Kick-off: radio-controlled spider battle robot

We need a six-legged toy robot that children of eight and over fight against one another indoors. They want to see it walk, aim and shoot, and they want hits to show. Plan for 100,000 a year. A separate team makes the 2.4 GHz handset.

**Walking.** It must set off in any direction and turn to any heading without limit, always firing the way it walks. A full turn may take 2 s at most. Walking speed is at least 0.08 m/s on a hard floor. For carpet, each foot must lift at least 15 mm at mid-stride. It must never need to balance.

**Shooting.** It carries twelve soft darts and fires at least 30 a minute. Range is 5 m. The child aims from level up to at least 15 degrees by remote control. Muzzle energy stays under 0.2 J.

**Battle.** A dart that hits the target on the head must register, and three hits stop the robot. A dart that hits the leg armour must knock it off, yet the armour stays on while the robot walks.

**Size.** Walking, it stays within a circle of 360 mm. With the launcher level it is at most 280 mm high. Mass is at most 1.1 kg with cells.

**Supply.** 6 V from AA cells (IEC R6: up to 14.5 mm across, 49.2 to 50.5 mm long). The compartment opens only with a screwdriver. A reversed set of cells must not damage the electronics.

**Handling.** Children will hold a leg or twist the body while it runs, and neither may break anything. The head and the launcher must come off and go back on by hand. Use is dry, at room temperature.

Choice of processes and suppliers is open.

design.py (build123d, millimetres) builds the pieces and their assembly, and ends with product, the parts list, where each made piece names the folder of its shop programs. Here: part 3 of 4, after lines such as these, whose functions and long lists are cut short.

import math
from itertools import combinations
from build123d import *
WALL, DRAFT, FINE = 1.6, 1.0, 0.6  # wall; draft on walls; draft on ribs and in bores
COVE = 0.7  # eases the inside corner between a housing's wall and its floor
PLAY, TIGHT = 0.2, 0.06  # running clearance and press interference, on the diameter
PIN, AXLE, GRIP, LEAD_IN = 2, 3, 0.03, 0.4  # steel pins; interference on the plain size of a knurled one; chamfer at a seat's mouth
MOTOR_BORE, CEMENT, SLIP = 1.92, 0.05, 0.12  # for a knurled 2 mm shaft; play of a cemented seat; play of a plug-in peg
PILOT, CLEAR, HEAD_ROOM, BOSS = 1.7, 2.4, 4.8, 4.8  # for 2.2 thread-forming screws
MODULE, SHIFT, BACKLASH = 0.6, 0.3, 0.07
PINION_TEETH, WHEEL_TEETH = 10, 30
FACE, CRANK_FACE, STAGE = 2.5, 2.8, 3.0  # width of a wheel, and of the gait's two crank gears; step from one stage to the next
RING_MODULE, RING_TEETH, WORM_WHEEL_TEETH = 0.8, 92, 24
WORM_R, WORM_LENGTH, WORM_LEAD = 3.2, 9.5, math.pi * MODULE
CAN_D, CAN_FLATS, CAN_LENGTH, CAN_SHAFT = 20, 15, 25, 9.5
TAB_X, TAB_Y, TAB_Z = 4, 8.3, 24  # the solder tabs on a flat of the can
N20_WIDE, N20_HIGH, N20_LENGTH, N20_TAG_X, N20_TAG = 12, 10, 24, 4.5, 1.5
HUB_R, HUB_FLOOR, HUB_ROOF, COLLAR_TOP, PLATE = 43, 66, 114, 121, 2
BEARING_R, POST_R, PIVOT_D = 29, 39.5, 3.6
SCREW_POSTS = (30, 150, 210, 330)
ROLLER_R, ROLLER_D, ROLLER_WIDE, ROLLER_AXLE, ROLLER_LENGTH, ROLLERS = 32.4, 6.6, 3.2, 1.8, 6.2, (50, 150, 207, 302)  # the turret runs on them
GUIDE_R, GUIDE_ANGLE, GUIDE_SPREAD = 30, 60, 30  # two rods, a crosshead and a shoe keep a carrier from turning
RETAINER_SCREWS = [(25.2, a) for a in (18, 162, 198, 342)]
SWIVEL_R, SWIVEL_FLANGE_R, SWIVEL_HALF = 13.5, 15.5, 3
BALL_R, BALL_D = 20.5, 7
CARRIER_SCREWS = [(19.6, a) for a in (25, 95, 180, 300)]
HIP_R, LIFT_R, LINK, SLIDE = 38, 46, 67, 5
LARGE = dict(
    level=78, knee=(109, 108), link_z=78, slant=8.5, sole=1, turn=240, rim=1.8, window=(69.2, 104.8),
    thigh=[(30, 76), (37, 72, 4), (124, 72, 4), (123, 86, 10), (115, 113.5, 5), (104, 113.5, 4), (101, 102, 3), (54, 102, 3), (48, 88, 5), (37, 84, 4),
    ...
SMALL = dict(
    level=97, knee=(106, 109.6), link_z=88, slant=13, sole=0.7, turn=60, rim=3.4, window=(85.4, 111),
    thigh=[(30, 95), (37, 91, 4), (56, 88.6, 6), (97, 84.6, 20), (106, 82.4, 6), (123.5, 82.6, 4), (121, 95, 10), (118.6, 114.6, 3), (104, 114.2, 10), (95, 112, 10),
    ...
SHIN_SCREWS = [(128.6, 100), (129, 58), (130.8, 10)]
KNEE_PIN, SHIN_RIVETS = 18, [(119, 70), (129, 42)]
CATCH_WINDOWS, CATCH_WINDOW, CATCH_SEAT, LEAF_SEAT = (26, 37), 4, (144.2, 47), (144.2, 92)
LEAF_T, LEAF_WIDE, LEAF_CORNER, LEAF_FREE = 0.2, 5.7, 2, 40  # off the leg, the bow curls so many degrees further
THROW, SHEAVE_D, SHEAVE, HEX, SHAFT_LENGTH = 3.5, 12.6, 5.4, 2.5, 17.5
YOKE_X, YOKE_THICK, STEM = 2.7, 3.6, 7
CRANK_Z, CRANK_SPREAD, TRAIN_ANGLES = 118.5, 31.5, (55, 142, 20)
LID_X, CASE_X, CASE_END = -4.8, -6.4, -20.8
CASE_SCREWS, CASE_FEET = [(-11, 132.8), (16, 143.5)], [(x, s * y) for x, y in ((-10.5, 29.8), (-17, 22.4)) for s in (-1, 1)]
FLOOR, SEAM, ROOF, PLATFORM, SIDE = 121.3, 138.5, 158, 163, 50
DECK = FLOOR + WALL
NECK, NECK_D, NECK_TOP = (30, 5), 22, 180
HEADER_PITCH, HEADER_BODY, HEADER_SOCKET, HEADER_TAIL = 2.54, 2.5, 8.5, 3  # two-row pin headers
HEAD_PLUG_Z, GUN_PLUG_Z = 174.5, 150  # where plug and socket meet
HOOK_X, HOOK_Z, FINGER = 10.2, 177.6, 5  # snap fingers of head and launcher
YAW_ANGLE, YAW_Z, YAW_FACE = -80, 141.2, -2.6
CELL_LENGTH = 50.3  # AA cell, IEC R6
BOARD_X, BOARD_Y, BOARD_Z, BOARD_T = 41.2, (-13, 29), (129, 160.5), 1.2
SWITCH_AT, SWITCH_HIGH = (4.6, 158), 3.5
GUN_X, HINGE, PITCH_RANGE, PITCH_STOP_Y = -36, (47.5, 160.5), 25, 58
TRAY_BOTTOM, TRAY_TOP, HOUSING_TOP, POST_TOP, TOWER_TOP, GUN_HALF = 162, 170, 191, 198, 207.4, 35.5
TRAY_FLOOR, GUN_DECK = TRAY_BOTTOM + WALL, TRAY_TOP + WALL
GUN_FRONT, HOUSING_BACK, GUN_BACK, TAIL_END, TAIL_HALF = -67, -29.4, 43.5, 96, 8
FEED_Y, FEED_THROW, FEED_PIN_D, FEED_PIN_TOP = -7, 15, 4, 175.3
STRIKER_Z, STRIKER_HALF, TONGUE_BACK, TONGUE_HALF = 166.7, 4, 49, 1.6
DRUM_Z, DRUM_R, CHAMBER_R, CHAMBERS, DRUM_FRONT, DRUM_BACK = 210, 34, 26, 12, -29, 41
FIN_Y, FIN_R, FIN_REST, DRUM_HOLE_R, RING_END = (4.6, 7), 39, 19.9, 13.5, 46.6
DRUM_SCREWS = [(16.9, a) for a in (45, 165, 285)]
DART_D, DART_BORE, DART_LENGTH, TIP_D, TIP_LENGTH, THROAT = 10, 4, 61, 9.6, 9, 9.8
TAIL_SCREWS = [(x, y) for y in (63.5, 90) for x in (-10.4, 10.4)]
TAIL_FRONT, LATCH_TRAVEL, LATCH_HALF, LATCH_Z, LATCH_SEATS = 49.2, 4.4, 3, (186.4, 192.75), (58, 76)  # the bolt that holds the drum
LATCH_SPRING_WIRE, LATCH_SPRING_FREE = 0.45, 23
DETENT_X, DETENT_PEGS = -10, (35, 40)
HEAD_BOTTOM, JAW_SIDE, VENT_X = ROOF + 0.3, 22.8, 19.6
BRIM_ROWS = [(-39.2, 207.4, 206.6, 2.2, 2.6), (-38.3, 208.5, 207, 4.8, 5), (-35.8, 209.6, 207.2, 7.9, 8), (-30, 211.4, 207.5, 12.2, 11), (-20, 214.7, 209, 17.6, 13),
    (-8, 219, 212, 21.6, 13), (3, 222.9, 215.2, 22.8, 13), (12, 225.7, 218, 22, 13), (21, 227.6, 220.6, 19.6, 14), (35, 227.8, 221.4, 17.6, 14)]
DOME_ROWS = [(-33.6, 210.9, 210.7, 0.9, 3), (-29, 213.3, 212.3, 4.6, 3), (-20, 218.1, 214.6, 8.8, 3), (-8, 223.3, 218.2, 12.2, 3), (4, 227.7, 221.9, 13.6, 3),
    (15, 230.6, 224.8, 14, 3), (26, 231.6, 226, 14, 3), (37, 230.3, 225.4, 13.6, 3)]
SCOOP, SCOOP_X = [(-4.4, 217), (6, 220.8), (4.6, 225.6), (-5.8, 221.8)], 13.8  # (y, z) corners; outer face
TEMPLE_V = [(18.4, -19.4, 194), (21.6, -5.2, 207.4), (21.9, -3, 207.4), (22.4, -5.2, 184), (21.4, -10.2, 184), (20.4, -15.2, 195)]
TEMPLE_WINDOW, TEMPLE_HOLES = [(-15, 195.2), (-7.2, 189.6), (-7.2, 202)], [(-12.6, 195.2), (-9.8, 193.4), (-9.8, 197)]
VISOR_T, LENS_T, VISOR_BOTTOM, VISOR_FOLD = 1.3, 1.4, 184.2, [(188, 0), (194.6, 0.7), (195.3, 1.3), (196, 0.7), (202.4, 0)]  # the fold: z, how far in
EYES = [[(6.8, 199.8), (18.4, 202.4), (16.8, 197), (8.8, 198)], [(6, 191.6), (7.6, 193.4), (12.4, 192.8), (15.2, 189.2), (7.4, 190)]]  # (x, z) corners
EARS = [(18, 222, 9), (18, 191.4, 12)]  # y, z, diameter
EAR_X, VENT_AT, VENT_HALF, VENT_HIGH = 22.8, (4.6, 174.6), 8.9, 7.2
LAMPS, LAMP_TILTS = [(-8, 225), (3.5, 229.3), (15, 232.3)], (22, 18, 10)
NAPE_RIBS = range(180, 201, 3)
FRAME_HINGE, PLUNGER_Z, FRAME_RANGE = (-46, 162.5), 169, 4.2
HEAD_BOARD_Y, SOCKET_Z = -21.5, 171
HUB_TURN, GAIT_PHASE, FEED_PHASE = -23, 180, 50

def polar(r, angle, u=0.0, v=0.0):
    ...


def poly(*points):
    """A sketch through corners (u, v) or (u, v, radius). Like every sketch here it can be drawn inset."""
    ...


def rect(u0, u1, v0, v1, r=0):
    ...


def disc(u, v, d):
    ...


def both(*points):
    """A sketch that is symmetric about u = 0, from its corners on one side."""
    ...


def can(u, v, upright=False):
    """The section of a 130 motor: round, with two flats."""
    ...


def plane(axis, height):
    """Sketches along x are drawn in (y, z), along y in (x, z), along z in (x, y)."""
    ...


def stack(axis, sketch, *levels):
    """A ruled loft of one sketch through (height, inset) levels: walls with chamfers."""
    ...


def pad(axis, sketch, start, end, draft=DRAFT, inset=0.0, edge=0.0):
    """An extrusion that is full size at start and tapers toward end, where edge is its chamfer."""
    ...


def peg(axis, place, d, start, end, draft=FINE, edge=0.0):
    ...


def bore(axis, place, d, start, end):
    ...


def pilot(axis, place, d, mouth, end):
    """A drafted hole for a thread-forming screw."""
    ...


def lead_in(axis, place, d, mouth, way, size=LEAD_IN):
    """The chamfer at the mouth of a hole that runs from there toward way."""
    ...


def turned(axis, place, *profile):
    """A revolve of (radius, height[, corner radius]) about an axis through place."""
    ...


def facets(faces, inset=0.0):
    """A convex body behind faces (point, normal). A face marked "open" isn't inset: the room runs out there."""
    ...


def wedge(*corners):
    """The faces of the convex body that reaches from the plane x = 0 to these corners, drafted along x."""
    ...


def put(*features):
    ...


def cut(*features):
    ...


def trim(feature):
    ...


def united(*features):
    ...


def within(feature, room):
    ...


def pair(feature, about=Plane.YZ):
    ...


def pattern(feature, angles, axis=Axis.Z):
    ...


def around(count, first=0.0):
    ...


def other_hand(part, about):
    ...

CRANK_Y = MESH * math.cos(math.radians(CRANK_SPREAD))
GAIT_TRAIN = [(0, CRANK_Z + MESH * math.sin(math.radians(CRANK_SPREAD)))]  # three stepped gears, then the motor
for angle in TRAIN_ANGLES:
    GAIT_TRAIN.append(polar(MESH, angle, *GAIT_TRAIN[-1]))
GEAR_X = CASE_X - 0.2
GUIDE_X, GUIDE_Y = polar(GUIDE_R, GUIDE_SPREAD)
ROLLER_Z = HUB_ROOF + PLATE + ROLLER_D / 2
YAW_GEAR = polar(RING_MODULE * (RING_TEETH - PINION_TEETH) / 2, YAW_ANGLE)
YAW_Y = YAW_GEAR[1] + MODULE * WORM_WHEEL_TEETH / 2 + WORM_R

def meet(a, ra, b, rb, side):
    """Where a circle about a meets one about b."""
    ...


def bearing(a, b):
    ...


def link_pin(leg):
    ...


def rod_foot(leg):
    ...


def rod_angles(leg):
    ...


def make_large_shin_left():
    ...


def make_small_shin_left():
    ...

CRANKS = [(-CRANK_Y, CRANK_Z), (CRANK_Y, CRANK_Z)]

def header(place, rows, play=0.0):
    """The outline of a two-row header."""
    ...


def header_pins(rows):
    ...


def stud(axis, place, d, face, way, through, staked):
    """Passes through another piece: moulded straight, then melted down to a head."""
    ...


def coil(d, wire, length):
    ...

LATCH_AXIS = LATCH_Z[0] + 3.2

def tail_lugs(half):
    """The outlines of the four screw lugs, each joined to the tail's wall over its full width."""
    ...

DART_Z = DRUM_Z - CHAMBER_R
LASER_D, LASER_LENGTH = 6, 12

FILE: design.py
def make_striker():
    """A Scotch yoke with a long guide and the tongue that pushes the dart."""
    y, slot = FEED_Y + FEED_THROW, FEED_PIN_D / 2 + 0.2
    with BuildPart() as striker:
        put(pad("z", rect(-FEED_THROW - 4.4, FEED_THROW + 4.4, y - slot - 1.9, y + slot + 2.6, 2), STRIKER_Z, STRIKER_Z + 3, 0),
            pad("z", rect(-STRIKER_HALF, STRIKER_HALF, y, TAIL_END - 3, 1), STRIKER_Z, STRIKER_Z + 2.2, 0))
        put(pad("z", both((TONGUE_HALF, TONGUE_BACK, 0.6), (TONGUE_HALF, TONGUE_BACK + 7)), STRIKER_Z + 2, DART_Z - 0.6, FINE))
        cut(pad("z", rect(-FEED_THROW - slot - 0.3, FEED_THROW + slot + 0.3, y - slot, y + slot, slot), STRIKER_Z - 1, STRIKER_Z + 4, 0))
    return striker.part


def tail_cross(start, end):
    """The opening in the back of the striker's box."""
    return united(*[pad("y", rect(-w, w, 176 - h, 176 + h), start, end, 0) for w, h in ((0.7, 3), (2.8, 0.7))])


def make_striker_cover():
    """The box behind the drum, on four screws. Two saddles under the drum's ring and the latch inside it make the rear bearing."""
    front, top, seat, slot = TAIL_FRONT, 194.5, LATCH_SEATS[1], LATCH_HALF + PLAY / 2
    outline = rect(-TAIL_HALF, TAIL_HALF, front, TAIL_END, 1)
    with BuildPart() as box:
        put(pad("z", outline, TRAY_TOP, top, edge=0.6), *[pad("z", lug, TRAY_TOP, TRAY_TOP + WALL, 0) for lug in tail_lugs(2.7)],
            *[f for y in (57, 70) for f in pair(peg("z", (TAIL_HALF - 0.4, y), 4, TRAY_TOP, top - 4, DRAFT))])
        put(*[Compound((s - bore("y", (0, DRUM_Z), 2 * CHAMBER_R + 0.3, 40, front + 0.3)).solids())
            for s in pair(pad("z", rect(3.8, 7.6, RING_END - 2, front + 1), TRAY_TOP, 186, FINE))])
        cut(pad("z", outline, TRAY_TOP - 0.1, top - WALL, inset=WALL, edge=COVE), pad("y", both((slot + 0.25, TRAY_TOP - 1), (slot, top - WALL)), front - 1, front + 3, 0),
            *[bore("z", s, CLEAR, TRAY_TOP - 1, TRAY_TOP + 3) for s in TAIL_SCREWS], tail_cross(TAIL_END - 2.5, TAIL_END + 1))
        put(pad("z", rect(-TAIL_HALF + 1, TAIL_HALF - 1, seat, seat + 1.4), top - 1, LATCH_Z[0] - 1, FINE))  # the seat of the latch's spring
        cut(pad("y", both((1.85, LATCH_Z[0] - 2), (1.7, LATCH_AXIS + 1.7, 1.6)), seat - 1, seat + 3, 0))
    return box.part


def make_drum_latch():
    """Its shoulder presses the drum forward on the tower's tongue, and its nose holds the ring down. The drum is pushed back 2.2 mm, tipped up and
    drawn out for loading."""
    (low, high), (seat, end), lip = LATCH_Z, LATCH_SEATS, DRUM_Z - 19.35
    nose = poly((RING_END + 1, lip), (RING_END - 0.5, lip), (RING_END - 2, lip + 0.5), (RING_END - 2, lip + 1), (RING_END - 0.4, high), (RING_END + 1, high))
    with BuildPart() as latch:
        put(stack("z", rect(-LATCH_HALF, LATCH_HALF, RING_END, seat), (low, 0.03), (LATCH_AXIS, 0), (high, 0.03)), pad("x", nose, -2, 2, 0))
        put(pad("z", rect(-5.8, 5.8, TAIL_FRONT + 2.2, seat), low, low + WALL, 0), peg("y", (0, LATCH_AXIS), 3.2, seat - 1, end + 3, 0, 0.4))
        cut(pad("z", rect(1.4 - LATCH_HALF, LATCH_HALF - 1.4, RING_END + WALL, seat - WALL, 0.5), low - 0.1, high + 0.1, FINE))
    return latch.part


def make_latch_spring():
    """2.2 N as fitted."""
    return coil(SPRING_D, LATCH_SPRING_WIRE, LATCH_SEATS[1] - LATCH_SEATS[0])


def on_drum(feature, angles):
    return pattern(feature, angles, Axis.Y)


def make_drum():
    """Twelve chambers, slotted from the rear for the striker, in a ring of twelve index fins; drawn about its axis."""
    start, (fin_front, fin_back), low = DRUM_FRONT + WALL, FIN_Y, (0, -CHAMBER_R)
    fin = poly(polar(31, -90 - FIN_REST), polar(FIN_R, -90 - FIN_REST), (*polar(FIN_R - 0.6, -99 - FIN_REST), 5), polar(33, -112 - FIN_REST),
        polar(31, -112 - FIN_REST))
    slot = both((2, 17, 0.9), (2.3, DRUM_BACK - 5), (4.2, DRUM_BACK + 0.5))
    with BuildPart() as drum:
        put(*on_drum(peg("y", low, 13.7, fin_back, start, 0.8), around(CHAMBERS)), *on_drum(peg("y", low, 14.4, fin_back, DRUM_BACK, 0.8), around(CHAMBERS)))
        put(turned("y", (0, 0), (23.6, start), (27.4, start), (28, fin_front), (33.3, fin_front), (33.3, fin_back), (28, fin_back), (27.4, DRUM_BACK),
            (23.6, DRUM_BACK), (23, fin_back)))
        put(*on_drum(pad("y", fin, fin_front, fin_back, 0), around(CHAMBERS)))
        put(*[f for r, a in DRUM_SCREWS
            for f in (peg("y", polar(r, a), 5.4, fin_back - 1, DRUM_BACK, 0.8),
            pad("y", rect(r, 24.5, -1.7, 1.7), fin_back - 1, DRUM_BACK, FINE).rotate(Axis.Y, -a))])
        cut(*on_drum(stack("y", disc(*low, THROAT), (start - 0.1, -0.38), (fin_front, 0), (fin_back, 0), (DRUM_BACK + 0.1, -0.4)), around(CHAMBERS)))
        cut(*on_drum(pad("z", slot, -36, -CHAMBER_R - 2, 0), around(CHAMBERS)),
            *[f for s in DRUM_SCREWS for f in (pilot("y", polar(*s), PILOT, DRUM_BACK, DRUM_BACK - 6),
            peg("y", polar(*s), 3, fin_back - 1, DRUM_BACK - 9, 0.8))])
    return drum.part


def make_drum_face():
    """The front plate, with a mouth for each dart and the tube that lines the hollow."""
    back = DRUM_FRONT + WALL
    with BuildPart() as face:
        put(bore("y", (0, 0), 2 * DRUM_R, DRUM_FRONT, back), peg("y", (0, 0), 2 * DRUM_HOLE_R + 3.6, back, back + 24),
            *on_drum(bore("y", (0, -21), 2.2, back, back + 2.5), around(3, 15)))
        cut(peg("y", (0, 0), 2 * DRUM_HOLE_R, DRUM_FRONT - 0.01, back + 25),
            *on_drum(bore("y", (0, -CHAMBER_R), 11, DRUM_FRONT - 1, back + 1), around(CHAMBERS)))
        cut(*on_drum(lead_in("y", (0, -CHAMBER_R), 11, DRUM_FRONT, 1), around(CHAMBERS)))
    return face.part


def make_drum_ring():
    """Stops the darts at the back, and runs between the striker cover's saddles and the latch."""
    a, b = DRUM_BACK, DRUM_BACK + 1.4
    with BuildPart() as ring:
        put(turned("y", (0, 0), (19.42, a), (CHAMBER_R + 0.05, a), (CHAMBER_R - 0.02, RING_END), (24.6, RING_END), (24.5, b, 0.7), (21, b, 0.7), (20.9, RING_END),
            (19.5, RING_END)), *[bore("y", polar(*s), 5.8, a, b) for s in DRUM_SCREWS])
        cut(*[bore("y", polar(*s), CLEAR, a - 1, b + 1) for s in DRUM_SCREWS])
    return ring.part


def make_drum_detent(staked=True):
    """A slanted leaf whose wide end springs against two neighbouring chambers."""
    tip, end, thick = -CHAMBER_R * math.cos(math.pi / CHAMBERS) - 6.85, DETENT_PEGS[1] + 2, 1.2
    side = poly((13, tip), (16, tip), (30, tip - 3.5), (end, tip - 3.5), (end, tip - 3.5 - thick), (29.9, tip - 3.5 - thick), (15.9, tip - thick),
        (13, tip - thick))
    with BuildPart() as detent:
        put(Pos(0, 0, DRUM_Z) * pad("x", side, -12, 12, 0).rotate(Axis.Y, 180 / CHAMBERS))
        trim(pad("z", poly((-16, 12), (-0.6, 12), (-0.6, 16), (DETENT_X + 4, 22), (DETENT_X + 4, 45), (DETENT_X - 4, 45), (DETENT_X - 4, 22), (-16, 16)),
            GUN_DECK, DART_Z, 0))
        put(*[f for y in DETENT_PEGS
            for f in (peg("z", (DETENT_X, y), 3.4, GUN_DECK + 3.7, GUN_DECK), stud("z", (DETENT_X, y), 2.4, GUN_DECK, -1, WALL, staked))])
    return detent.part


def make_dart_body():
    with BuildPart() as body:
        Cylinder(DART_D / 2, DART_LENGTH, align=(Align.CENTER, Align.CENTER, Align.MIN))
        Hole(DART_BORE / 2)
    return body.part


def make_dart_tip():
    """A soft hollow nose with a stem that is glued into the foam."""
    r = TIP_D / 2
    with BuildPart() as tip:
        put(turned("z", (0, 0), (1.1, -4), (1.9, -4), (1.97, 0), (r, 0), (r - 0.1, TIP_LENGTH - 2.2, 3.5), (0.9, TIP_LENGTH, 1), (0, TIP_LENGTH),
            (0, TIP_LENGTH - 2.4), (0.95, TIP_LENGTH - 2.4)))
    return tip.part


# ======== Head ========
def helmet(rows, wall, flare):
    """Half of the helmet's brim or dome, lofted through its rows: an arched top, a crisp edge, and under it a band that tucks in or flares."""
    sections, base = [], -0.5
    for k, (y, crest, edge, half, deep) in enumerate(rows):
        before, after = rows[max(k - 1, 0)], rows[min(k + 1, len(rows) - 1)]
        down, inward = (wall * min(math.hypot(1, (after[i] - before[i]) / (after[0] - before[0])), 1.6) for i in (1, 3))
        if wall and y < rows[0][0] + 2 * WALL:
            continue
        crest, edge, half, low = crest - down, edge - 0.7 * down, half - inward, edge - deep - math.copysign(wall, flare) * (1 + 2 * (flare > 0))
        out = flare * min(half / 12, 1)
        top, rim, foot = Vector(base, y, crest), Vector(half, y, edge), Vector(half + out, y, low)
        belly = (rim + foot) / 2 + Vector(abs(out) * (0.4 if flare < 0 else 0.05), 0, 0)
        keel = Vector(base, y, low - 0.04 * half)
        sections.append(Wire([Edge.make_tangent_arc(top, (1, 0, -0.05), rim), Edge.make_three_point_arc(rim, belly, foot), Edge.make_line(foot, keel),
            Edge.make_line(keel, top)]))
    return Solid.make_loft(sections)


def rounded_back(front, back, half, sweep):
    """Half a plan whose back bows outward by sweep."""
    return poly((-3, front), (half + 1.2, front), (half, back - sweep), (half / 2, back - 0.3, 1.6 * half * half / (3 * sweep)), (-3, back))


def bowed(levels, wall):
    """A ruled loft of such plans through (z, back) levels: the nape and its skirt."""
    return Solid.make_loft([plane("z", z) * rounded_back(8, back, 16.2, 4.4)(wall) for z, back in levels], ruled=True)


SEAM_FACE = ((0, 0, 0), (-1, 0, 0), "open")
CHIN_FACE = ((0, 0, HEAD_BOTTOM), (0.06, 0, -1), "open")
BROW = ((0, -38, 201.8), (0.02, 0.125, -1))
FACE_PLAN = both((0, -33.4), (4, -33.1, 4), (15.2, -21.6, 24), (19.4, -5.5), (19.6, 4))  # the visor's skin
NAPE, SKIRT = [(172, 40), (205, 32.6)], [(150, 47.6), (167, 47), (178, 44.6)]
CHEEK = Plane((19.9, -31, 174.2), (0.17, 0.35, 0.92), (0.782, -0.6, 0.0838))
CHEEK_BAR = poly((-11.6, 0), (-9, -2.7), (9, -2.7), (11.6, 0), (9, 2.7), (-9, 2.7))
CHEEK_POST = [(-13.8, 0), (-9.8, -4.1), (9.8, -4.1), (13.4, 0), (9.8, 4.1), (-9.8, 4.1)]
JAW = [CHIN_FACE, ((0, -39, 165), (0.02, -1, 0.14)), ((9, -38.8, 165), (0.74, -0.66, 0.12)), ((19.6, -27.6, 165), (0.93, -0.36, 0.03)), ((JAW_SIDE, 0, 0), (1, 0, 0)),
    ((0, -35, 190), (0.16, 0.05, 1)), ((0, -13.2, 0), (0.06, 1, 0))]
THROAT_BLOCK = [CHIN_FACE, ((0, -22, 0), (0.02, -1, 0)), ((VENT_X, 0, 0), (1, 0, 0)), ((0, 0, 186), (0.02, 0, 1)), ((0, 22.6, 0), (0.06, 1, 0))]
TEMPLE = wedge((22.3, -6.6, 207), (24.8, -6.2, 194), (23, -7, 185.6), (22.6, 13, 216.4), (24, 30, 208.6), (18.4, 27, 202), (17.5, 27.4, 214.4), (8, 34.4, 217),
    (9, 37.4, 213.6), (10, 35.6, 205.6), (7, 33, 201.6))
HEAD_BLOCKS = [
    JAW, THROAT_BLOCK, TEMPLE,
    [((0, -7, 0), (0.02, -1, 0)), ((21.6, -7, 0), (1, 0.1, 0)), ((0, 0, 183.3), (0.02, 0, -1)), ((0, 0, 203), (0.02, 0, 1)), ((0, 20, 0), (0.02, 1, 0))],  # strap to the ear
    wedge((0.8, -46.4, 189), (0.8, -46.4, 173), (4.6, -39.6, 194), (8.4, -35.4, 190.6), (8, -36.6, 179), (6, -36, 167),
        (4.6, -29, 194), (8, -29, 190.6), (6, -29, 167)),  # mouth guard
    [CHIN_FACE, ((0, -44.6, 0), (0.02, -1, 0)), ((10, -44.4, 0), (0.8, -0.66, 0)), ((17.5, 0, 0), (1, 0, 0)), ((0, 0, 166.6), (0.02, 0, 1)),
    ((0, -44.6, 165.4), (0.03, -0.7, 0.7)), ((0, -26, 0), (0.02, 1, 0))],  # chin
    wedge(*[tuple(CHEEK.from_local_coords((*p, 0))) for p in CHEEK_POST]),
]
JAW_BAND = [(21, -28.4, 184.4), (22.6, -25, 185.6), (22.4, -27.6, 180), (24.4, -11.6, 177.4), (24.2, -3.2, 184.6), (23.6, -7, 185.6)]
HEAD_WAYS = [[(18, -9, 178), (18, 14, 178), (18, 14, 212), (18, -9, 209)], [(20.7, -3.6, 201), (20.7, 9, 204), (20.7, 9, 213), (20.7, -3.6, 209.6)],
    [(15.4, -34.6, 162), (15.4, -31, 162), (15.4, -31, 167), (15.4, -33.6, 167)]]  # they join the rooms of jaw, temple and helmet
BOARD_EARS, HEAD_BOARD_Z = (13, 174, 182), (164.4, 199)  # half width, bottom, top
PLUNGER_D, SPRING_SEATS, SOCKET_HALF = 3, (-47.6, -39.6), 14
FRAME_STOP_Y, BUTTON_DROP = -49.6, 0.8  # the plunger dips as it goes in, so the switch lies lower


def head_bodies(wall):
    """The bodies that make up half of the head, or with a wall the rooms in them."""
    clipped = lambda body, *faces: within(body, facets([*faces, SEAM_FACE], wall)).solid()
    crown = lambda rows, flare, back: within(helmet(rows, wall, flare), pad("z", rounded_back(-50, back, 23, 9), 190, 240, 0, wall))
    return [*[facets(block + [SEAM_FACE], wall) for block in HEAD_BLOCKS], clipped(bowed(NAPE, wall)),
        clipped(bowed(SKIRT, wall + 0.1), CHIN_FACE, ((0, 42.5, 176), (0.04, 0.25, 1))),
        clipped(crown(BRIM_ROWS, -2.4, 33.6), BROW), clipped(crown(DOME_ROWS, 0.6, 33.4 if wall else 35.2))]


def behind_visor(inset, above_brow):
    """What the visor's skin encloses, from inside the jaw to inside the brim."""
    (x, y, z), normal = BROW
    return within(pad("z", FACE_PLAN, VISOR_BOTTOM - 0.4, 215, 0, inset), facets([((x, y, z + above_brow), (0.02, -normal[1], 1)), ((0, -6, 0), (0.02, 1, 0))])).solid()


def head_half(counterbored):
    """Half of the head: stepped helmet with its scoop, V-shaped temple guard, jaw and ribbed nape, with seats for the visor, the neck's socket, lamps,
    board and target frame."""
    half_space, neck_y, (ear_half, ear_low, ear_high) = facets([SEAM_FACE]), NECK[1], BOARD_EARS
    stop, seat, inner = FRAME_HINGE[0] + 3, SPRING_SEATS[1], VENT_X - 0.8
    bezel = turned("z", (0, 0), (0, -2.6), (4.7, -2.6), (4.5, -0.5, 1), (0, 0))
    with BuildPart() as half:
        put(*head_bodies(0))
        put(facets(wedge(*TEMPLE_V) + [SEAM_FACE]), facets(wedge(*JAW_BAND) + [((14.6, 0, 0), (-1, 0, 0))]))
        put(pad("x", poly(*[(*p, 0.9) for p in SCOOP]), 7, SCOOP_X, 2, edge=0.5))
        put(*[within(Pos(0, y, z) * Rot(tilt, 0, 0) * bezel, half_space) for (y, z), tilt in zip(LAMPS, LAMP_TILTS)],
            pad("x", poly((-49, 160, 2), (-43, 159), (-43, 166.2), (-49, 165.4, 2)), 0, 9))
        put(*[within(pad("x", rect(26, 45, z - 1, z + 1), 0, 14.6, FINE), bowed(NAPE, -0.6)) for z in NAPE_RIBS])
        put(*[within(pad("x", rect(-40, -30, z - 1, z + 1), 7, 15, FINE), facets(JAW, -0.8)) for z in (178, 181.6, 185.2)])  # the grille beside the mouth guard
        put(pad("x", rect(-15, 21.4, PLATFORM, VENT_AT[1] - VENT_HALF - 0.1), inner, 24.6, FINE))  # the ledge under the vent
        put(*[peg("x", (y, z), d - 1, 12, EAR_X) for y, z, d in EARS])
        for space in (*head_bodies(WALL), behind_visor(0, 2.8), *[facets(wedge(*way) + [SEAM_FACE], 0.01) for way in HEAD_WAYS]):
            cut(space)
        cut(pad("x", poly((-20.5, 150), (-20, PLATFORM + 0.3), (34.4, PLATFORM + 0.3), (35, 150)), 8, 26, -FINE),
            pad("x", poly((-13.8, 166.2), (-8.6, 166.2), (-13.8, 173)), VENT_X - 2, VENT_X + 1, 0), pad("x", poly(*TEMPLE_WINDOW), 15, 26, -DRAFT))
        cut(*[pad("x", poly((y - 1.5, 166), (y, 166), (y - run, 166 + run), (y - run - 0.6, 165.1 + run)), 17, 26, 0) - facets(JAW, 0.6)
            for y, run in ((-19.6, 6.8), (-22.4, 4.8), (-25.2, 2.8))])  # louvres in the jaw
        put(*[peg("x", (y, z), 7.4, EAR_X - 1, 0) for y, z, d in EARS])
        put(within(pad("x", rect(EARS[0][0] - 2, EARS[0][0] + 2, EARS[0][1], 235), 12, 0, FINE),
            helmet(DOME_ROWS, WALL / 2, 0.6)) & half_space)  # a web from the upper boss to the dome
        put(*[pad("x", rect(neck_y - SOCKET_HALF - 1.6, neck_y + 13.4, z, z + 1.7), inner, 5, FINE) for z in (SOCKET_Z - 1.7, SOCKET_Z + WALL)])
        put(pad("x", rect(neck_y - SOCKET_HALF - 1.6, neck_y - SOCKET_HALF + 0.05, SOCKET_Z - 1, SOCKET_Z + 2.6), inner, 5, FINE))
        put(within(pad("x", rect(HEAD_BOARD_Y - 1.4, HEAD_BOARD_Y + BOARD_T + 1.4, ear_low - WALL, ear_high + 1.2), 22, ear_half - 3, FINE), facets(JAW, 0.8)))
        put(pad("x", rect(stop, seat + 2.1, 165.1, 173.4), 0, 6.6, 0))
        put(within(pad("x", rect(stop - 0.4, stop + 1.6, HEAD_BOTTOM + 0.3, 165.6), 14, 0, FINE), facets(HEAD_BLOCKS[5], WALL / 2)))
        put(pad("x", rect(neck_y - 5.5, neck_y + 5.5, NECK_TOP + 0.4, HEAD_PLUG_Z + HEADER_SOCKET + 0.3), inner, 0, FINE))  # holds the head's socket
        cut(pad("z", header((0, neck_y), 3, CEMENT), NECK_TOP, NECK_TOP + 5, 0), pad("y", rect(-2, 2, PLUNGER_Z - 3.3, PLUNGER_Z + 2, 1.9), -46, -32, 0))
        cut(bore("z", (0, neck_y), NECK_D + 3.6, SOCKET_Z - 3, SOCKET_Z + 5),
            pad("x", rect(HEAD_BOARD_Y - 0.05, HEAD_BOARD_Y + BOARD_T + 0.05, ear_low - 0.1, ear_high + 0.1), 0, ear_half + 0.1, 0))
        cut(*[f for y, z in LAMPS for f in (bore("z", (0, y), 3.15, z - 9, z + 2), bore("z", (0, y), 4.1, z - 9, z - 3.78))])
        cut(pad("x", rect(-53, stop, 150, PLUNGER_Z + 3.2), -1, 5.1), pad("x", rect(stop - 1, stop + 1, 150, HEAD_BOTTOM + 0.3), -1, 5.1, 0),
            bore("x", FRAME_HINGE, 3 + PLAY, 0, 7.2), bore("y", (0, PLUNGER_Z), 6.4, -48, seat))
        cut(*[peg("x", (y, z), HEAD_ROOM + 2 * CEMENT, EAR_X, 2 if counterbored else 7.5, 0.52) for y, z, d in EARS],
            *[bore("x", (y, z), CLEAR if counterbored else PILOT, -1, 2.5 if counterbored else 6) for y, z, d in EARS])
    return half.part


def make_head_left():
    return head_half(True)


def make_head_right():
    return other_hand(head_half(False), Plane.YZ)


def make_neck_socket():
    """Shut in the head by its square flange."""
    top, tip = NECK_TOP - 1, HOOK_X + 0.07
    hook = poly((tip, HOOK_Z - 0.35), (tip + 1, HOOK_Z - 2.1), (tip + 1, HOOK_Z + 1.35), (tip, HOOK_Z + 0.35))
    with BuildPart() as socket:
        put(pad("z", rect(-SOCKET_HALF, SOCKET_HALF, -SOCKET_HALF, SOCKET_HALF, 2.5), SOCKET_Z, SOCKET_Z + WALL, 0),
            peg("z", (0, 0), NECK_D + 2.3, SOCKET_Z, top, DRAFT))
        cut(peg("z", (0, 0), NECK_D + SLIP, PLATFORM - 0.5, NECK_TOP, DRAFT), stack("z", disc(0, 0, NECK_D), (SOCKET_Z - 0.1, -0.3), (SOCKET_Z + 0.6, 0.4)))
        cut(*[f for s in (1, -1) for f in pair(pad("z", rect(8, 12.1, s * FINGER / 2, s * (FINGER / 2 + 1.5)), SOCKET_Z - 0.1, NECK_TOP, -FINE))])
        put(*pair(pad("y", hook, 0.2 - FINGER / 2, FINGER / 2 - 0.2, 0)))
    return socket.part


def mask(inset):
    """The visor's skin, or a surface so far behind it: round in plan, and folded in along a groove between the eyes."""
    return stack("z", FACE_PLAN, (VISOR_BOTTOM - 2, inset), *[(z, inset + deep) for z, deep in VISOR_FOLD], (212, inset))


def eye_slits(start, end, upper_end, inset=0.0):
    """The upper ones end at a slanted face, before the visor turns to the side."""
    upper, lower = (pad("y", poly(*[(*p, 0.45) for p in eye]), start, end, FINE, inset) for eye in EYES)
    return [*pair(within(upper, facets([upper_end]))), *pair(lower)]


def make_visor():
    """The dark mask, sunk between brim, jaw and temple guards, with two slits for each eye; its pierced ends show in the guards' windows."""
    (x, y, z), normal = BROW
    with BuildPart() as visor:
        put(mask(CEMENT))
        cut(mask(CEMENT + VISOR_T))
        trim(facets([((0, -6.4, 0), (0, 1, 0)), ((0, 0, VISOR_BOTTOM), (0, -0.012, -1)), ((x, y, z + 2), (0, -normal[1], 1))]))
        cut(*eye_slits(-34, -9, ((0, -18.6, 197.2), (0, 1, -0.8))), *[bore("x", hole, 1.5, -22, 22) for hole in TEMPLE_HOLES])
    return visor.part


def make_eye_lens():
    """A clear strip, cemented behind the visor, with a raised pane in each slit."""
    back = VISOR_T + 1.5 * CEMENT
    with BuildPart() as lens:
        put(mask(back), *[within(slit, mask(0.3)) for slit in eye_slits(-9, -34, ((13.3, -18, 197.2), (1, -0.02, -0.42)), 0.25)])
        cut(mask(back + LENS_T))
        trim(facets([((0, -14.2, 0), (0, 1, 0)), ((0, -14, 188.2), (0, -0.02, -1)), ((0, -14, 203.4), (0, -0.06, 1))]))
    return lens.part


def ear(d):
    """A ringed cap, cemented into a screw hole of the head."""
    with BuildPart() as cap:
        put(turned("z", (0, 0), (0, -3), (HEAD_ROOM / 2 - 0.03, -3), (HEAD_ROOM / 2, 0), (d / 2, 0), (d / 2, 1.8, 0.6), (d / 2 - 1.1, 1.8), (d / 2 - 1.4, 1.2),
            (d / 4, 1.2), (d / 4 - 0.4, 2), (0, 2)))
        cut(peg("z", (0, 0), 2.4, -4, 0))
    return cap.part


def make_small_ear():
    return ear(EARS[0][2])


def make_large_ear():
    return ear(EARS[1][2])


def vent_pod():
    """x runs rearward."""
    both_sides = lambda point, normal: [((point[0], s * point[1], point[2]), (normal[0], s * normal[1], normal[2])) for s in (1, -1)]
    return [*both_sides((0, VENT_HALF, 0), (0, 1, 0.04)), *both_sides((0, 3.2, VENT_HIGH), (0, 0.56, 1)), *both_sides((-7.4, VENT_HALF, 0), (-0.8, 1, 0.04)),
        ((0, 0, VENT_HIGH), (0, 0, 1)), ((-4, 0, VENT_HIGH), (-0.36, 0, 1)), ((-15.6, 0, 0), (-1, 0, 0.1)), ((16.6, 0, 0), (1, 0, 0.05))]


def make_vent():
    """The bulging pod on each side of the jaw: three grooves across its body and three along its nose."""
    pod, under = vent_pod(), ((0, 0, 0), (0, 0, -1), "open")
    with BuildPart() as vent:
        put(facets(pod + [under]))
        grooves = [pad("z", rect(x - 0.65, x + 0.65, -10, 10), 2.4, 9, -FINE) for x in (0.6, 6.2, 11.8)]
        grooves += [pad("z", rect(-14, -3.6, y - 0.6, y + 0.6, 0.5), 2.4, 9, -FINE) for y in (-3.6, 0, 3.6)]
        cut(*[groove - facets(pod, 0.8) for groove in grooves], facets(pod + [under], 1.9))
    return vent.part


def make_cheek_bar():
    with BuildPart() as bar:
        put(pad("z", CHEEK_BAR, 0, 1.2, edge=0.3))
    return bar.part


def make_target_frame():
    """Hinged at the chin; a hit on it pushes the plunger onto the switch in the head."""
    y, z = FRAME_HINGE
    side = poly((y - 3.4, z - 3.7), (y + 2.95, z - 3.7), (y + 0.6, z + 3), (SPRING_SEATS[0], 166), (SPRING_SEATS[0], 172), (-50.2, 186), (-50, 206),
        (-52.8, 206), (-53.4, 186), (-50.8, 172), (-50.6, 167.4), (y - 3.4, 166))
    fork = both((4.8, z - 3.5), (4.8, 166.8), (7.6, 167.4), (8.9, 186), (8.2, 205, 1.4), (4.8, 205, 1.4), (4.4, 186), (3, 172.4, 1), (0, 172.4))
    cog = poly(*[polar(6.4 if k % 4 < 2 else 5.2, 15 * k + 7.5, 11.2, 177) for k in range(24)])
    with BuildPart() as frame:
        put(within(pad("x", side, -10, 10, 0), stack("y", fork, (-54, 0.3), (-50, 0), (y + 3, 0.08))))
        put(pad("y", rect(-5.4, 5.4, 191, 202.6), -51.9, -50.6, 0), bore("y", (0, 195.2), 8.4, -52.6, -51), *pair(pad("y", cog, -50.6, -49, 0)))
        put(pad("y", rect(-1.5, 1.5, 187, 192), -51.8, FRAME_STOP_Y, 0))  # meets the mouth guard and spares the switch
        put(bore("x", FRAME_HINGE, 3, -7, 7), peg("y", (0, PLUNGER_Z), PLUNGER_D + 0.2, -48, HEAD_BOARD_Y - 5.35, 0.52))
        cut(*pair(pad("y", rect(9.8, 11.8, 174.6, 179.4, 0.9), -52, -48, 0)))
    return frame.part


SPRING_D, SPRING_WIRE = 5, 0.35


def make_frame_spring():
    return coil(SPRING_D, SPRING_WIRE, SPRING_SEATS[1] - SPRING_SEATS[0])


HEAD_BOARD = [(9, HEAD_BOARD_Z[0]), (9, BOARD_EARS[1]), BOARD_EARS[:2], BOARD_EARS[::2], (9, BOARD_EARS[2]), (9, HEAD_BOARD_Z[1])]


def make_head_board():
    """Eye lamps, lamp resistors and the hit switch."""
    with BuildPart() as board:
        put(pad("z", both(*[(x, z - PLUNGER_Z) for x, z in HEAD_BOARD]), 0, BOARD_T, 0))
    return board.part


# ======== Bought parts, to their catalogue sizes ========
def tapping_screw(d, length, head, high):
    with BuildPart() as screw:
        put(turned("z", (0, 0), (0, -length), (0.1 * d, -length), (d / 2, -length + 0.8 * d), (d / 2, 0), (head / 2, 0), (head / 2, high, 0.42 * high),
            (0, high)))
        cut(*pattern(pad("y", poly((-0.32 * head, high + 0.1), (0, 0.3 * high), (0.32 * head, high + 0.1)), -0.25, 0.25, 0), (0, 90)))
    return screw.part


def make_screw():
    return tapping_screw(2.2, 6.5, 4.2, 1.83)


def make_long_screw():
    return tapping_screw(2.6, 8, 4.9, 2.16)


def dowel(d, length):
    with BuildPart() as pin:
        Cylinder(d / 2, length, align=(Align.CENTER, Align.CENTER, Align.MIN))
        chamfer(pin.edges().filter_by(GeomType.CIRCLE), d / 10)
    return pin.part


def make_motor_can():
    with BuildPart() as motor:
        put(pad("z", can(0, 0), -CAN_LENGTH, 0, 0), bore("z", (0, 0), 10, -CAN_LENGTH - 2, -CAN_LENGTH), bore("z", (0, 0), 6, 0, 1.6))
        put(*pair(pad("y", rect(TAB_X - 1, TAB_X + 1, -TAB_Z - 0.5, -TAB_Z + 0.5), CAN_FLATS / 2 - 0.5, TAB_Y + 0.4, 0)))
        cut(bore("z", (0, 0), 2.04, -CAN_LENGTH, 2))
    return motor.part


def make_motor_shaft():
    with BuildPart() as shaft:
        put(bore("z", (0, 0), 2, -CAN_LENGTH + 0.05, CAN_SHAFT))
    return shaft.part


def make_gear_motor():
    with BuildPart() as motor:
        put(pad("z", rect(-N20_WIDE / 2, N20_WIDE / 2, -N20_HIGH / 2, N20_HIGH / 2), -9, 0, 0),
            within(bore("z", (0, 0), N20_WIDE, -N20_LENGTH, -9), pad("z", rect(-7, 7, -N20_HIGH / 2, N20_HIGH / 2), -N20_LENGTH, -9, 0)),
            bore("z", (0, 0), 4, 0, 0.7), bore("z", (0, 0), 5, -N20_LENGTH - 1.2, -N20_LENGTH))
        put(*pair(pad("z", rect(N20_TAG_X - 0.15, N20_TAG_X + 0.15, -0.75, 0.75), -N20_LENGTH - N20_TAG, -N20_LENGTH, 0)))
        cut(bore("z", (0, 0), 3.04, -8, 1))
    return motor.part


def make_gear_motor_shaft():
    with BuildPart() as shaft:
        put(bore("z", (0, 0), 3, -7.95, 10))
        cut(pad("z", rect(-2, 2, 1, 2), 1.95, 11, 0))
    return shaft.part


def make_cell():
    with BuildPart() as cell:
        put(turned("z", (0, 0), (0, 0), (6.75, 0), (7.15, 0.5), (7.15, 48.6), (6.75, 49.1), (2.55, 49.1), (2.55, CELL_LENGTH), (0, CELL_LENGTH)))
    return cell.part


def make_lamp():
    with BuildPart() as lamp:
        put(turned("z", (0, 0), (0, 0), (1.9, 0), (1.9, 1), (1.5, 1), (1.5, 5.16, 1.45), (0, 5.16)),
            *[pad("z", rect(x - 0.25, x + 0.25, -0.25, 0.25), -4, 0, 0) for x in (-1.25, 1.25)])
    return lamp.part


def make_laser():
    with BuildPart() as laser:
        Cylinder(LASER_D / 2, LASER_LENGTH, align=(Align.CENTER, Align.CENTER, Align.MIN))
    return laser.part


def pin_header(rows):
    with BuildPart() as plug:
        put(pad("z", header((0, 0), rows), -HEADER_BODY, 0, 0),
            *[pad("z", rect(x - 0.32, x + 0.32, y - 0.32, y + 0.32), -HEADER_BODY - HEADER_TAIL, 5.8, 0) for x, y in header_pins(rows)])
    return plug.part


def socket_header(rows):
    with BuildPart() as socket:
        put(pad("z", header((0, 0), rows), 0, HEADER_SOCKET, 0),
            *[pad("z", rect(x - 0.32, x + 0.32, y - 0.2, y + 0.2), 1, HEADER_SOCKET + HEADER_TAIL, 0) for x, y in header_pins(rows)])
        cut(*[pad("z", rect(x - 0.35, x + 0.35, y - 0.35, y + 0.35), -1, 6.2, 0) for x, y in header_pins(rows)])
    return socket.part


def make_head_plug():
    return pin_header(3)


def make_head_socket():
    return socket_header(3)


def make_launcher_plug():
    return pin_header(2)


def make_launcher_socket():
    return socket_header(2)


def make_switch():
    with BuildPart() as switch:
        Box(8.6, 4, SWITCH_HIGH, align=(Align.CENTER, Align.CENTER, Align.MIN))
        cut(pad("z", rect(-1.8, 1.8, -0.8, 0.8), 1, 5, 0))
    return switch.part


def make_switch_knob():
    with BuildPart() as knob:
        put(pad("z", rect(-0.75, 0.75, -0.75, 0.75), 1.03, SWITCH_HIGH + 2, 0))
    return knob.part


def along(axis, place, height, turn=0.0, way=1):
    """Stands a piece's z along an axis (way -1: against it), with its x at the angle turn in that axis' sketch."""
    sheet = plane(axis, height)
    return Location(Plane(sheet.from_local_coords(place), sheet.x_dir * polar(1, turn)[0] + sheet.y_dir * polar(1, turn)[1],
        sheet.z_dir * way * (-1 if axis == "y" else 1)))


def hinged(pivot, angle):
    """Turns about a pivot (x, z), from x toward z."""
    return Pos(pivot[0], 0, pivot[1]) * Rot(0, -angle, 0) * Pos(-pivot[0], 0, -pivot[1])


def meshed(centre, turn, count, other, other_count):
    """The turn at which the other gear's teeth lie in this one's gaps."""
    line = bearing(centre, other)
    return line + 180 + 180 / other_count - (turn - line) * count / other_count

def crank_offset(leg):
    return polar(THROW, GAIT_PHASE + 180 * (leg is LARGE))


def carrier_place(leg):
    """The crank sets the carrier's place, and its guide keeps it square to the hub."""
    y, z = crank_offset(leg)
    return Pos(0, y, leg["level"] + z) * Rot(0, 0, HUB_TURN + leg["turn"])


def leg_places(leg, k):
    """Hip, link, thigh and shin of a tripod's leg k, from where the carrier holds its ball."""
    window, pin = Rot(0, 0, HUB_TURN + leg["turn"] + 120 * k), (LIFT_R, leg["level"])
    ball = (window.inverse() * carrier_place(leg) * Pos(*polar(BALL_R, 120 * k))).position
    hip_at = window * Pos(HIP_R, 0, 0) * Rot(0, 0, bearing((ball.X, ball.Y), (HIP_R, 0))) * Pos(-HIP_R, 0, 0)
    tail, (run, rise) = (HIP_R - math.dist((ball.X, ball.Y), (HIP_R, 0)), ball.Z), polar(LIFT_R - BALL_R, leg["slant"])
    out, up = polar(run - math.sqrt(math.dist(tail, pin) ** 2 - rise**2), leg["slant"])  # how far the thigh has slid along its slot
    lifted = hip_at * hinged(pin, bearing(tail, pin) - bearing((BALL_R + out, leg["level"] + up), pin))
    knee = (leg["knee"][0] + out, leg["knee"][1] + up)
    lower = meet(pin, LINK, knee, math.dist(leg["knee"], link_pin(leg)), -1)
    thigh_at = lifted * Pos(out, 0, up)
    return hip_at, lifted * Pos(pin[0], 0, pin[1]) * Rot(0, -bearing(pin, lower), 0), thigh_at, thigh_at * hinged(leg["knee"],
        bearing(knee, lower) - bearing(leg["knee"], link_pin(leg)))


if __name__ == "__main__":
    YEARLY = 100000
    BLACK, RED, GREY, NATURAL = "#1d1e21 plastic", "#e8283c plastic", "#34363b plastic", "#ece9df plastic"
    MOTOR = "DC motor 130 size with knurled shaft, 6 V, 11000 rpm, stall 7.5 mN m at 1.6 A"
    GEAR_MOTOR, SWITCH = "gear motor N20 with 298:1 gearbox, 6 V, 30 rpm, stall 0.12 N m at 0.2 A", "slide switch SS-12D00, 0.5 A"
    # Axles are smooth but for a knurl at one end, shorter than its seat, which goes in last and is pressed flush (a guide rod's goes in first, to the
    # floor of its hole). Knurls and the cross pins' grooves stand about 0.1 proud; they aren't drawn
    steel_pin = lambda kind, d, length: {"bought": f"{kind} {d}x{length}", "material": "steel", "finish": "steel", "grams": round(0.0062 * d * d * length, 2)}
    axle = lambda d, length, knurl: steel_pin(f"hardened smooth axle, knurled for {knurl} mm at one end,", d, length)
    connector = lambda kind, grams: {"bought": f"connector, {kind}, 2.54 mm, 3 A", "material": "PBT-GF30", "finish": BLACK, "grams": grams}
    moulded = lambda material, finish, *names: {n: {"folder": n.lower().replace(" ", "_"), "material": material, "finish": finish} for n in names}
    pieces = {
        **moulded("ABS", BLACK, "Hub collar", "Hub base", "Large hip", "Small hip", "Large thigh left", "Large thigh right", "Small thigh left",
        "Small thigh right", "Large shin left", "Large shin right", "Small shin left", "Small shin right",
                  "Gait case", "Gait lid", "Turret bottom", "Turret top", "Battery box", "Battery door", "Nose left", "Nose right", "Launcher mount",
                  "Launcher tray", "Launcher cover", "Motor tower", "Sight tube", "Sight cap",
                  "Striker cover", "Drum", "Drum face", "Drum ring", "Neck socket", "Switch slider"),
        **moulded("ABS", RED, "Wide cover", "Narrow cover", "Shield", "Head left", "Head right"),
        **moulded("ABS", GREY, "Visor", "Small ear", "Large ear", "Vent", "Cheek bar", "Target frame"),
        **moulded("PC", "clear", "Eye lens"),
        **moulded("acetal (POM)", BLACK, "Blade", "Shield catch", "Drum detent", "Retainer", "Knee link", "Striker", "Swivel", "Guide shoe",
        "Short yoke", "Long yoke", "Launch wheel", "Roller", "Drum latch"),
        **moulded("acetal (POM)", NATURAL, "Ring gear", "Stepped gear", "Worm", "Clutch pinion"),
        "Feed gear": {"folder": "stepped_gear", "material": "acetal (POM)", "finish": BLACK},
        **moulded("PA6", BLACK, "Carrier top", "Carrier bottom", "Feed crank", "Crosshead"),
        **moulded("PA6", NATURAL, "Motor pinion", "Crank gear", "Eccentric", "Yaw gear", "Lift pinion", "Clutch wheel"),
        **moulded("TPE", "#f0483c plastic", "Dart tip"),
        **moulded("foam", "#e9e24e plastic", "Dart body"),
        **moulded("steel C45", "steel", "Crankshaft"),
        **moulded("steel DC01", "nickel", "Bridge contact", "Terminal contact"),
        **moulded("spring steel", "steel", "Frame spring", "Latch spring"),
        **moulded("spring steel", "nickel", "Cell spring"),
        **moulded("spring steel", "blackened steel", "Shield leaf"),
        **moulded("FR4", "green", "Main board", "Head board"),
        "Screw": {"bought": "TAPPING 2.2x6.5"}, "Long screw": {"bought": "TAPPING 2.6x8"},
        "Knee pin": {"bought": f"ISO2338 2x{KNEE_PIN}"}, "Cross pin": steel_pin("grooved pin ISO 8745", 2, 8), "Feed pin": axle(2, 12, 4), "Gait pin": axle(2, 16, 2.4),
        "Hip pin": axle(2, 20, 3), "Guide rod": axle(2, 24, 5), "Blade pin": axle(3, 16, 4), "Hinge pin": axle(3, 30, 2.4),
        "Head plug": connector("pin header 2 x 3", 0.3), "Head socket": connector("socket header 2 x 3", 0.5),
        "Launcher plug": connector("pin header 2 x 2", 0.2), "Launcher socket": connector("socket header 2 x 2", 0.35),
        "Cell": {"bought": "CELL AA", "grams": 23}, "Lamp": {"bought": "LED 3", "finish": "#f0606a plastic"},
        "Motor can": {"bought": MOTOR, "material": "steel", "finish": "zinc steel", "grams": 16},
        "Motor shaft": {"bought": MOTOR, "material": "steel", "finish": "steel", "grams": 0.85},
        "Gear motor": {"bought": GEAR_MOTOR, "material": "steel", "finish": "zinc steel", "grams": 9},
        "Gear motor shaft": {"bought": GEAR_MOTOR, "material": "steel", "finish": "steel", "grams": 0.9},
        "Laser": {"bought": "laser module 650 nm, class 1, 3.3 V 20 mA, 6 x 12", "material": "brass", "finish": "brass", "grams": 2},
        "Switch": {"bought": SWITCH, "material": "steel", "finish": "zinc steel", "grams": 0.5},
        "Switch knob": {"bought": SWITCH, "material": "PA6", "finish": BLACK, "grams": 0.01},
    }
    for name in ("Shield leaf", "Shield catch", "Drum detent"):
        pieces[name]["flexible"] = True

    # Between two strides all six soles stand on the floor.
    soles = [(leg_places(leg, k)[3] * shin).bounding_box().min.Z for leg, shin in ((LARGE, make_large_shin_left()), (SMALL, make_small_shin_left())) for k in range(3)]
    STAND = Pos(0, 0, -min(soles))
    HERE, HUB, GUN, HEAD = Location(), Rot(0, 0, HUB_TURN), Pos(GUN_X, 0, 0), Pos(NECK[0], 0, 0)
    X, Y, Z = (1, 0, 0), (0, 1, 0), (0, 0, 1)
    where, bodies, joins, joints, loops, couples = {n: [] for n in pieces}, {"hub": []}, [], [], [], []

    def fit(piece, place, body):
        where[piece].append(STAND * place)
        bodies.setdefault(body, []).append(name := f"{piece}-{len(where[piece])}")
        return name

    def spot(frame, *point):
        return list((STAND * frame * Pos(*point)).position)

    def toward(frame, way):
        return list((frame * Pos(*way)).position - frame.position)

    def step(copies, way, travel=30, frame=HERE):
        return {"put": [copies] if isinstance(copies, str) else copies, "from": toward(frame, way), "travel": travel}

    def group(name, first, *steps):
        return {"group": name, "steps": [{"put": [first] if isinstance(first, str) else first}, *steps]}

    def join(a, b, how="press"):
        joins.append([a, b, how])

    def hinge(name, on, moves, frame, point, axis, **more):
        joints.append({"name": name, "type": "hinge", "on": on, "moves": moves, "at": spot(frame, *point), "axis": toward(frame, axis), **more})

    def couple(follows, drive, ratio, *between):
        couples.append({"follows": follows, "drive": drive, "ratio": ratio, "between": list(between)})

    def screws(frame, axis, places, height, way, body, piece="Screw"):
        """Fits the screws, heads toward way, and gives their step."""
        return step([fit(piece, frame * along(axis, p, height, 0, way), body) for p in places], [way * (axis == a) for a in "xyz"], 30, frame)

    def motor(place, body, rotor):
        return [fit("Motor can", place, body), fit("Motor shaft", place, rotor)]

    def clutch(place, body, way):
        """Fits a slip clutch, puts it together aside, and gives its pinion and its wheel."""
        halves = fit("Clutch pinion", place, body), fit("Clutch wheel", place, body)
        order.append(group(f"{body} clutch", halves[0], step(halves[1], way)))
        return halves

    UP, DOWN, FORE, AFT, LEFT, RIGHT = Z, (0, 0, -1), (0, -1, 0), Y, X, (-1, 0, 0)

    # ---- Hub and turret bearing
    collar, ring, bowl = fit("Hub collar", HUB, "hub"), fit("Ring gear", HUB * Pos(0, 0, HUB_ROOF + PLATE), "hub"), fit("Turret bottom", HERE, "turret")
    under_roof = HUB_ROOF - 0.2 - WALL
    rollers = [fit("Roller", Rot(0, 0, a) * along("x", (0, ROLLER_Z), ROLLER_R), f"roller {k}") for k, a in enumerate(ROLLERS, 1)]
    # The hub is built upside down on the bowl, so that rollers, legs and slides lie in their seats by their weight
    order = [{"put": [bowl]}, step(rollers, DOWN), group("collar", collar, step(ring, UP)), step("@collar", DOWN),
        step(fit("Retainer", Pos(0, 0, under_roof), "turret"), DOWN, 60),
        screws(HERE, "z", [polar(*s) for s in RETAINER_SCREWS], under_roof, -1, "turret")]
    hinge("yaw", "hub", "turret", HERE, (0, 0, HUB_ROOF), Z)
    for k, a in enumerate(ROLLERS, 1):
        hinge(f"roller {k}", "turret", f"roller {k}", Rot(0, 0, a), (ROLLER_R, 0, ROLLER_Z), X)

    # ---- Gait gearbox: motor, slip clutch, two stepped gears, two crankshafts, two yokes
    case, turn = fit("Gait case", HERE, "turret"), GAIT_PHASE
    last_place, last_joint, last_wheel, stepped = CRANKS[0], "gait", "Crank gear-1", []
    for k, place in enumerate(GAIT_TRAIN):
        turn, name = meshed(last_place, turn, WHEEL_TEETH, place, PINION_TEETH), f"gait stage {k + 1}" if k < 3 else "gait motor"
        at = along("x", place, GEAR_X - STAGE * k, turn, -1) if k < 3 else along("x", place, CASE_END + 2.2, turn)
        gears = clutch(at, name, RIGHT) if k == 2 else [fit("Stepped gear" if k < 2 else "Motor pinion", at, name)]
        stepped.append(f"@{name} clutch" if k == 2 else gears[0])
        hinge(name, "turret", name, HERE, (GEAR_X - STAGE * k - 2, *place), X)
        couple(name, last_joint, -WHEEL_TEETH / PINION_TEETH, gears[0], last_wheel)
        last_place, last_joint, last_wheel = place, name, gears[-1]
    gait_motor, gear_pins = motor(along("x", GAIT_TRAIN[3], CASE_END, 180), "turret",
        "gait motor"), [fit("Gait pin", along("x", g, CASE_END), "turret") for g in GAIT_TRAIN[:3]]
    order += [group("gait motor", gait_motor, step(stepped[3], LEFT))]
    shafts, sheaves = [], {id(LARGE): [], id(SMALL): []}
    for place, name in zip(CRANKS, ("gait", "rear crank")):
        gear, shaft = fit("Crank gear", along("x", place, GEAR_X, GAIT_PHASE, -1), name), fit("Crankshaft",
            along("x", place, LID_X + 0.1 + 2 * SHEAVE, GAIT_PHASE, -1), name)
        for leg in (LARGE, SMALL):
            sheaves[id(leg)].append(fit("Eccentric", along("x", place, LID_X + 0.1 + SHEAVE * (leg is SMALL), GAIT_PHASE + 180 * (leg is LARGE)), name))
            join(sheaves[id(leg)][-1], shaft)
        join(gear, shaft)
        hinge(name, "turret", name, HERE, (GEAR_X, *place), X)
        order.append(group(f"{name} shaft", gear, step(shaft, LEFT)))
        shafts.append(f"@{name} shaft")
    couple("rear crank", "gait stage 1", -PINION_TEETH / WHEEL_TEETH, "Crank gear-2", stepped[0])
    yokes = {}
    for leg, size, piece, x in ((LARGE, "large", "Long yoke", -YOKE_X), (SMALL, "small", "Short yoke", YOKE_X)):
        y, z = crank_offset(leg)
        yokes[size] = fit(piece, Pos(x, y, CRANK_Z + z), f"{size} yoke")
        hinge(f"{size} yoke", "gait", f"{size} yoke", HERE, (x, y - CRANK_Y, CRANK_Z + z), X)
        loops.append({"between": [f"{size} yoke", "rear crank"], "at": spot(HERE, x, y + CRANK_Y, CRANK_Z + z), "axis": X})
        order.append(group(f"{size} yoke", yokes[size], step(sheaves[id(leg)], LEFT)))
    joins += [[pin, case, "press"] for pin in gear_pins] + [[gait_motor[0], case, "press"], [stepped[3], gait_motor[1], "press"]]
    order += [group("gait gearbox", case, step(gear_pins, RIGHT), step("@gait motor", RIGHT), *[step(g, LEFT) for g in stepped[2::-1] + shafts],
        step(fit("Gait lid", HERE, "turret"), LEFT), screws(HERE, "x", CASE_SCREWS, LID_X, 1, "turret"), step("@large yoke", LEFT), step("@small yoke", LEFT)),
              step("@gait gearbox", UP, 90), screws(HERE, "z", CASE_FEET, DECK + 2, 1, "turret")]

    # ---- Two tripods: swivel, carrier, guide shoe, crosshead and three legs each
    rods, armour = [], []
    for leg, size, cover_piece, x in ((SMALL, "small", "Narrow cover", YOKE_X), (LARGE, "large", "Wide cover", -YOKE_X)):
        at, carrier, title = carrier_place(leg), f"{size} carrier", size.title()
        centre, guide_at = Pos(at.position), Pos(0, 0, at.position.Z) * Rot(0, 0, HUB_TURN + leg["turn"] + GUIDE_ANGLE) * Pos(GUIDE_X, 0, 0)
        shoe_at = guide_at * Pos(0, (guide_at.inverse() * centre).position.Y, 0)
        cross_pin = fit("Cross pin", centre * along("x", (0, -SWIVEL_HALF - PIN / 2), -math.copysign(0.5, x), 0, math.copysign(1, x)), f"{size} yoke")
        join(cross_pin, yokes[size])
        rods += [fit("Guide rod", HUB * Pos(*polar(GUIDE_R, a), rod_foot(leg)), "hub") for a in rod_angles(leg)]
        hinge(carrier, f"{size} yoke", carrier, centre, (0, 0, 0), Z)
        for name, on, way in ((f"{size} shoe", carrier, X), (f"{size} crosshead", f"{size} shoe", Y)):
            joints.append({"name": name, "type": "slide", "on": on, "moves": name, "at": spot(shoe_at, 0, 0, 0), "axis": toward(shoe_at, way)})
        loops += [{"between": ["hub", f"{size} crosshead"], "at": spot(guide_at, 0, s * GUIDE_Y, 0), "axis": toward(guide_at, way), "type": "slot", "along": Z}
            for s, way in ((-1, X), (1, Y))]
        order += [step(fit("Carrier top", at, carrier), DOWN, 60), step(fit("Swivel", centre * Rot(0, 0, 180 * (x < 0)), f"{size} yoke"), DOWN, 60),
                  {"put": [cross_pin], "path": [[math.copysign(7, x), 0, 0], [0, 0, -60]]}, step(fit("Guide shoe", shoe_at, f"{size} shoe"), DOWN, 60),
                  step(fit("Crosshead", guide_at, f"{size} crosshead"), DOWN, 60)]
        for k in range(3):
            hip_at, link_at, thigh_at, shin_at = leg_places(leg, k)
            name, pin, knee_pins = f"{size} leg {k + 1}", (LIFT_R, leg["level"]), (leg["knee"], link_pin(leg))
            hip_b, link_b, thigh_b, shin_b = (f"{name} {part}" for part in ("hip", "link", "thigh", "shin"))
            hood, hip_pin, cover = fit(f"{title} hip", hip_at, hip_b), fit("Hip pin", hip_at * along("y", pin, -10), hip_b), fit(cover_piece, thigh_at, thigh_b)
            thighs, shins = ([fit(f"{title} {part} {hand}", place, body) for hand in ("right", "left")] for part, place,
                body in (("thigh", thigh_at, thigh_b), ("shin", shin_at, shin_b)))
            shield, catch = fit("Shield", shin_at, shin_b), fit("Shield catch", shin_at, shin_b)
            joins += [[hip_pin, hood, "press"], [cover, thighs[0], "glue"], [cover, thighs[1], "glue"], [catch, shins[0], "snap"]]
            hinge(f"{name} swing", "hub", hip_b, hip_at, (HIP_R, 0, 90), Z)
            hinge(f"{name} lift", hip_b, link_b, hip_at, (pin[0], 0, pin[1]), Y)
            hinge(f"{name} knee", link_b, shin_b, shin_at, (knee_pins[1][0], 0, knee_pins[1][1]), Y)
            hinge(f"{name} thigh", shin_b, thigh_b, shin_at, (knee_pins[0][0], 0, knee_pins[0][1]), Y)
            loops += [{"between": [thigh_b, hip_b], "at": spot(hip_at, pin[0], 0, pin[1]), "axis": toward(hip_at, Y), "type": "slot",
                "along": toward(thigh_at * Rot(0, -leg["slant"], 0), X)},
                      {"between": [thigh_b, carrier], "at": spot(thigh_at, BALL_R, 0, leg["level"]), "axis": Z, "type": "ball"}]
            order += [group(name, thighs[0], step(fit("Knee link", link_at, link_b), Y, 20, hip_at), step(thighs[1], Y, 20, hip_at),
                screws(thigh_at, "y", leg["thigh_screws"], 2, 1, thigh_b),
                            step(hood, RIGHT, 50, thigh_at), step(hip_pin, Y, 30, hip_at), step(shins[0], FORE, 20, hip_at),
                            step([fit("Knee pin", shin_at * along("y", p, -KNEE_PIN / 2), shin_b) for p in knee_pins], Y, 25, hip_at),
                            step(shins[1], Y, 20, hip_at), screws(shin_at, "y", SHIN_SCREWS, 2, 1, shin_b), step(cover, UP, 50, thigh_at)),
                            step(f"@{name}", DOWN, 130)]
            armour += [group(f"{name} shield", shield, step(catch, RIGHT, 30, shin_at),
                screws(shin_at, "x", [(0, CATCH_SEAT[1])], CATCH_SEAT[0] - WALL, -1, shin_b),
                             step(fit("Shield leaf", shin_at, shin_b), RIGHT, 30, shin_at),
                             screws(shin_at, "x", [(0, LEAF_SEAT[1])], LEAF_SEAT[0] - LEAF_T, -1, shin_b)), step(f"@{name} shield", LEFT, 40, shin_at)]
        order += [step(fit("Carrier bottom", at, carrier), DOWN, 110), screws(at, "z", [polar(*s) for s in CARRIER_SCREWS], -1.6, -1, carrier)]
    base = fit("Hub base", HUB, "hub")
    joins += [[rod, base, "press"] for rod in rods]
    order += [group("hub base", base, step(rods, UP)), step("@hub base", DOWN, 110),
        screws(HUB, "z", [polar(POST_R, a) for a in SCREW_POSTS], HUB_FLOOR - PLATE, -1, "hub", "Long screw")]

    # ---- Yaw drive: motor, worm, yaw gear, ring gear
    turn = YAW_ANGLE + (HUB_TURN - YAW_ANGLE) * RING_TEETH / PINION_TEETH
    worm_x, tooth_x = YAW_FACE + 2.6, YAW_GEAR[0] - math.radians(turn - 90) * MODULE * WORM_WHEEL_TEETH / 2
    yaw_gear, yaw_motor = fit("Yaw gear", along("z", YAW_GEAR, 0, turn), "yaw gear"), motor(along("x", (YAW_Y, YAW_Z), YAW_FACE, -90), "turret", "yaw motor")
    worm = fit("Worm", along("x", (YAW_Y, YAW_Z), worm_x, 360 * (worm_x - tooth_x) / WORM_LEAD), "yaw motor")
    join(worm, yaw_motor[1])
    hinge("yaw gear", "turret", "yaw gear", HERE, (*YAW_GEAR, SEAM - 8), Z)
    hinge("yaw motor", "turret", "yaw motor", HERE, (YAW_FACE, YAW_Y, YAW_Z), X)
    couple("yaw gear", "yaw", -RING_TEETH / PINION_TEETH, yaw_gear, ring)
    couple("yaw motor", "yaw gear", WORM_WHEEL_TEETH, worm, yaw_gear)
    order += [step(yaw_gear, UP, 50), group("yaw motor", yaw_motor, step(worm, LEFT)), step("@yaw motor", UP, 40)]
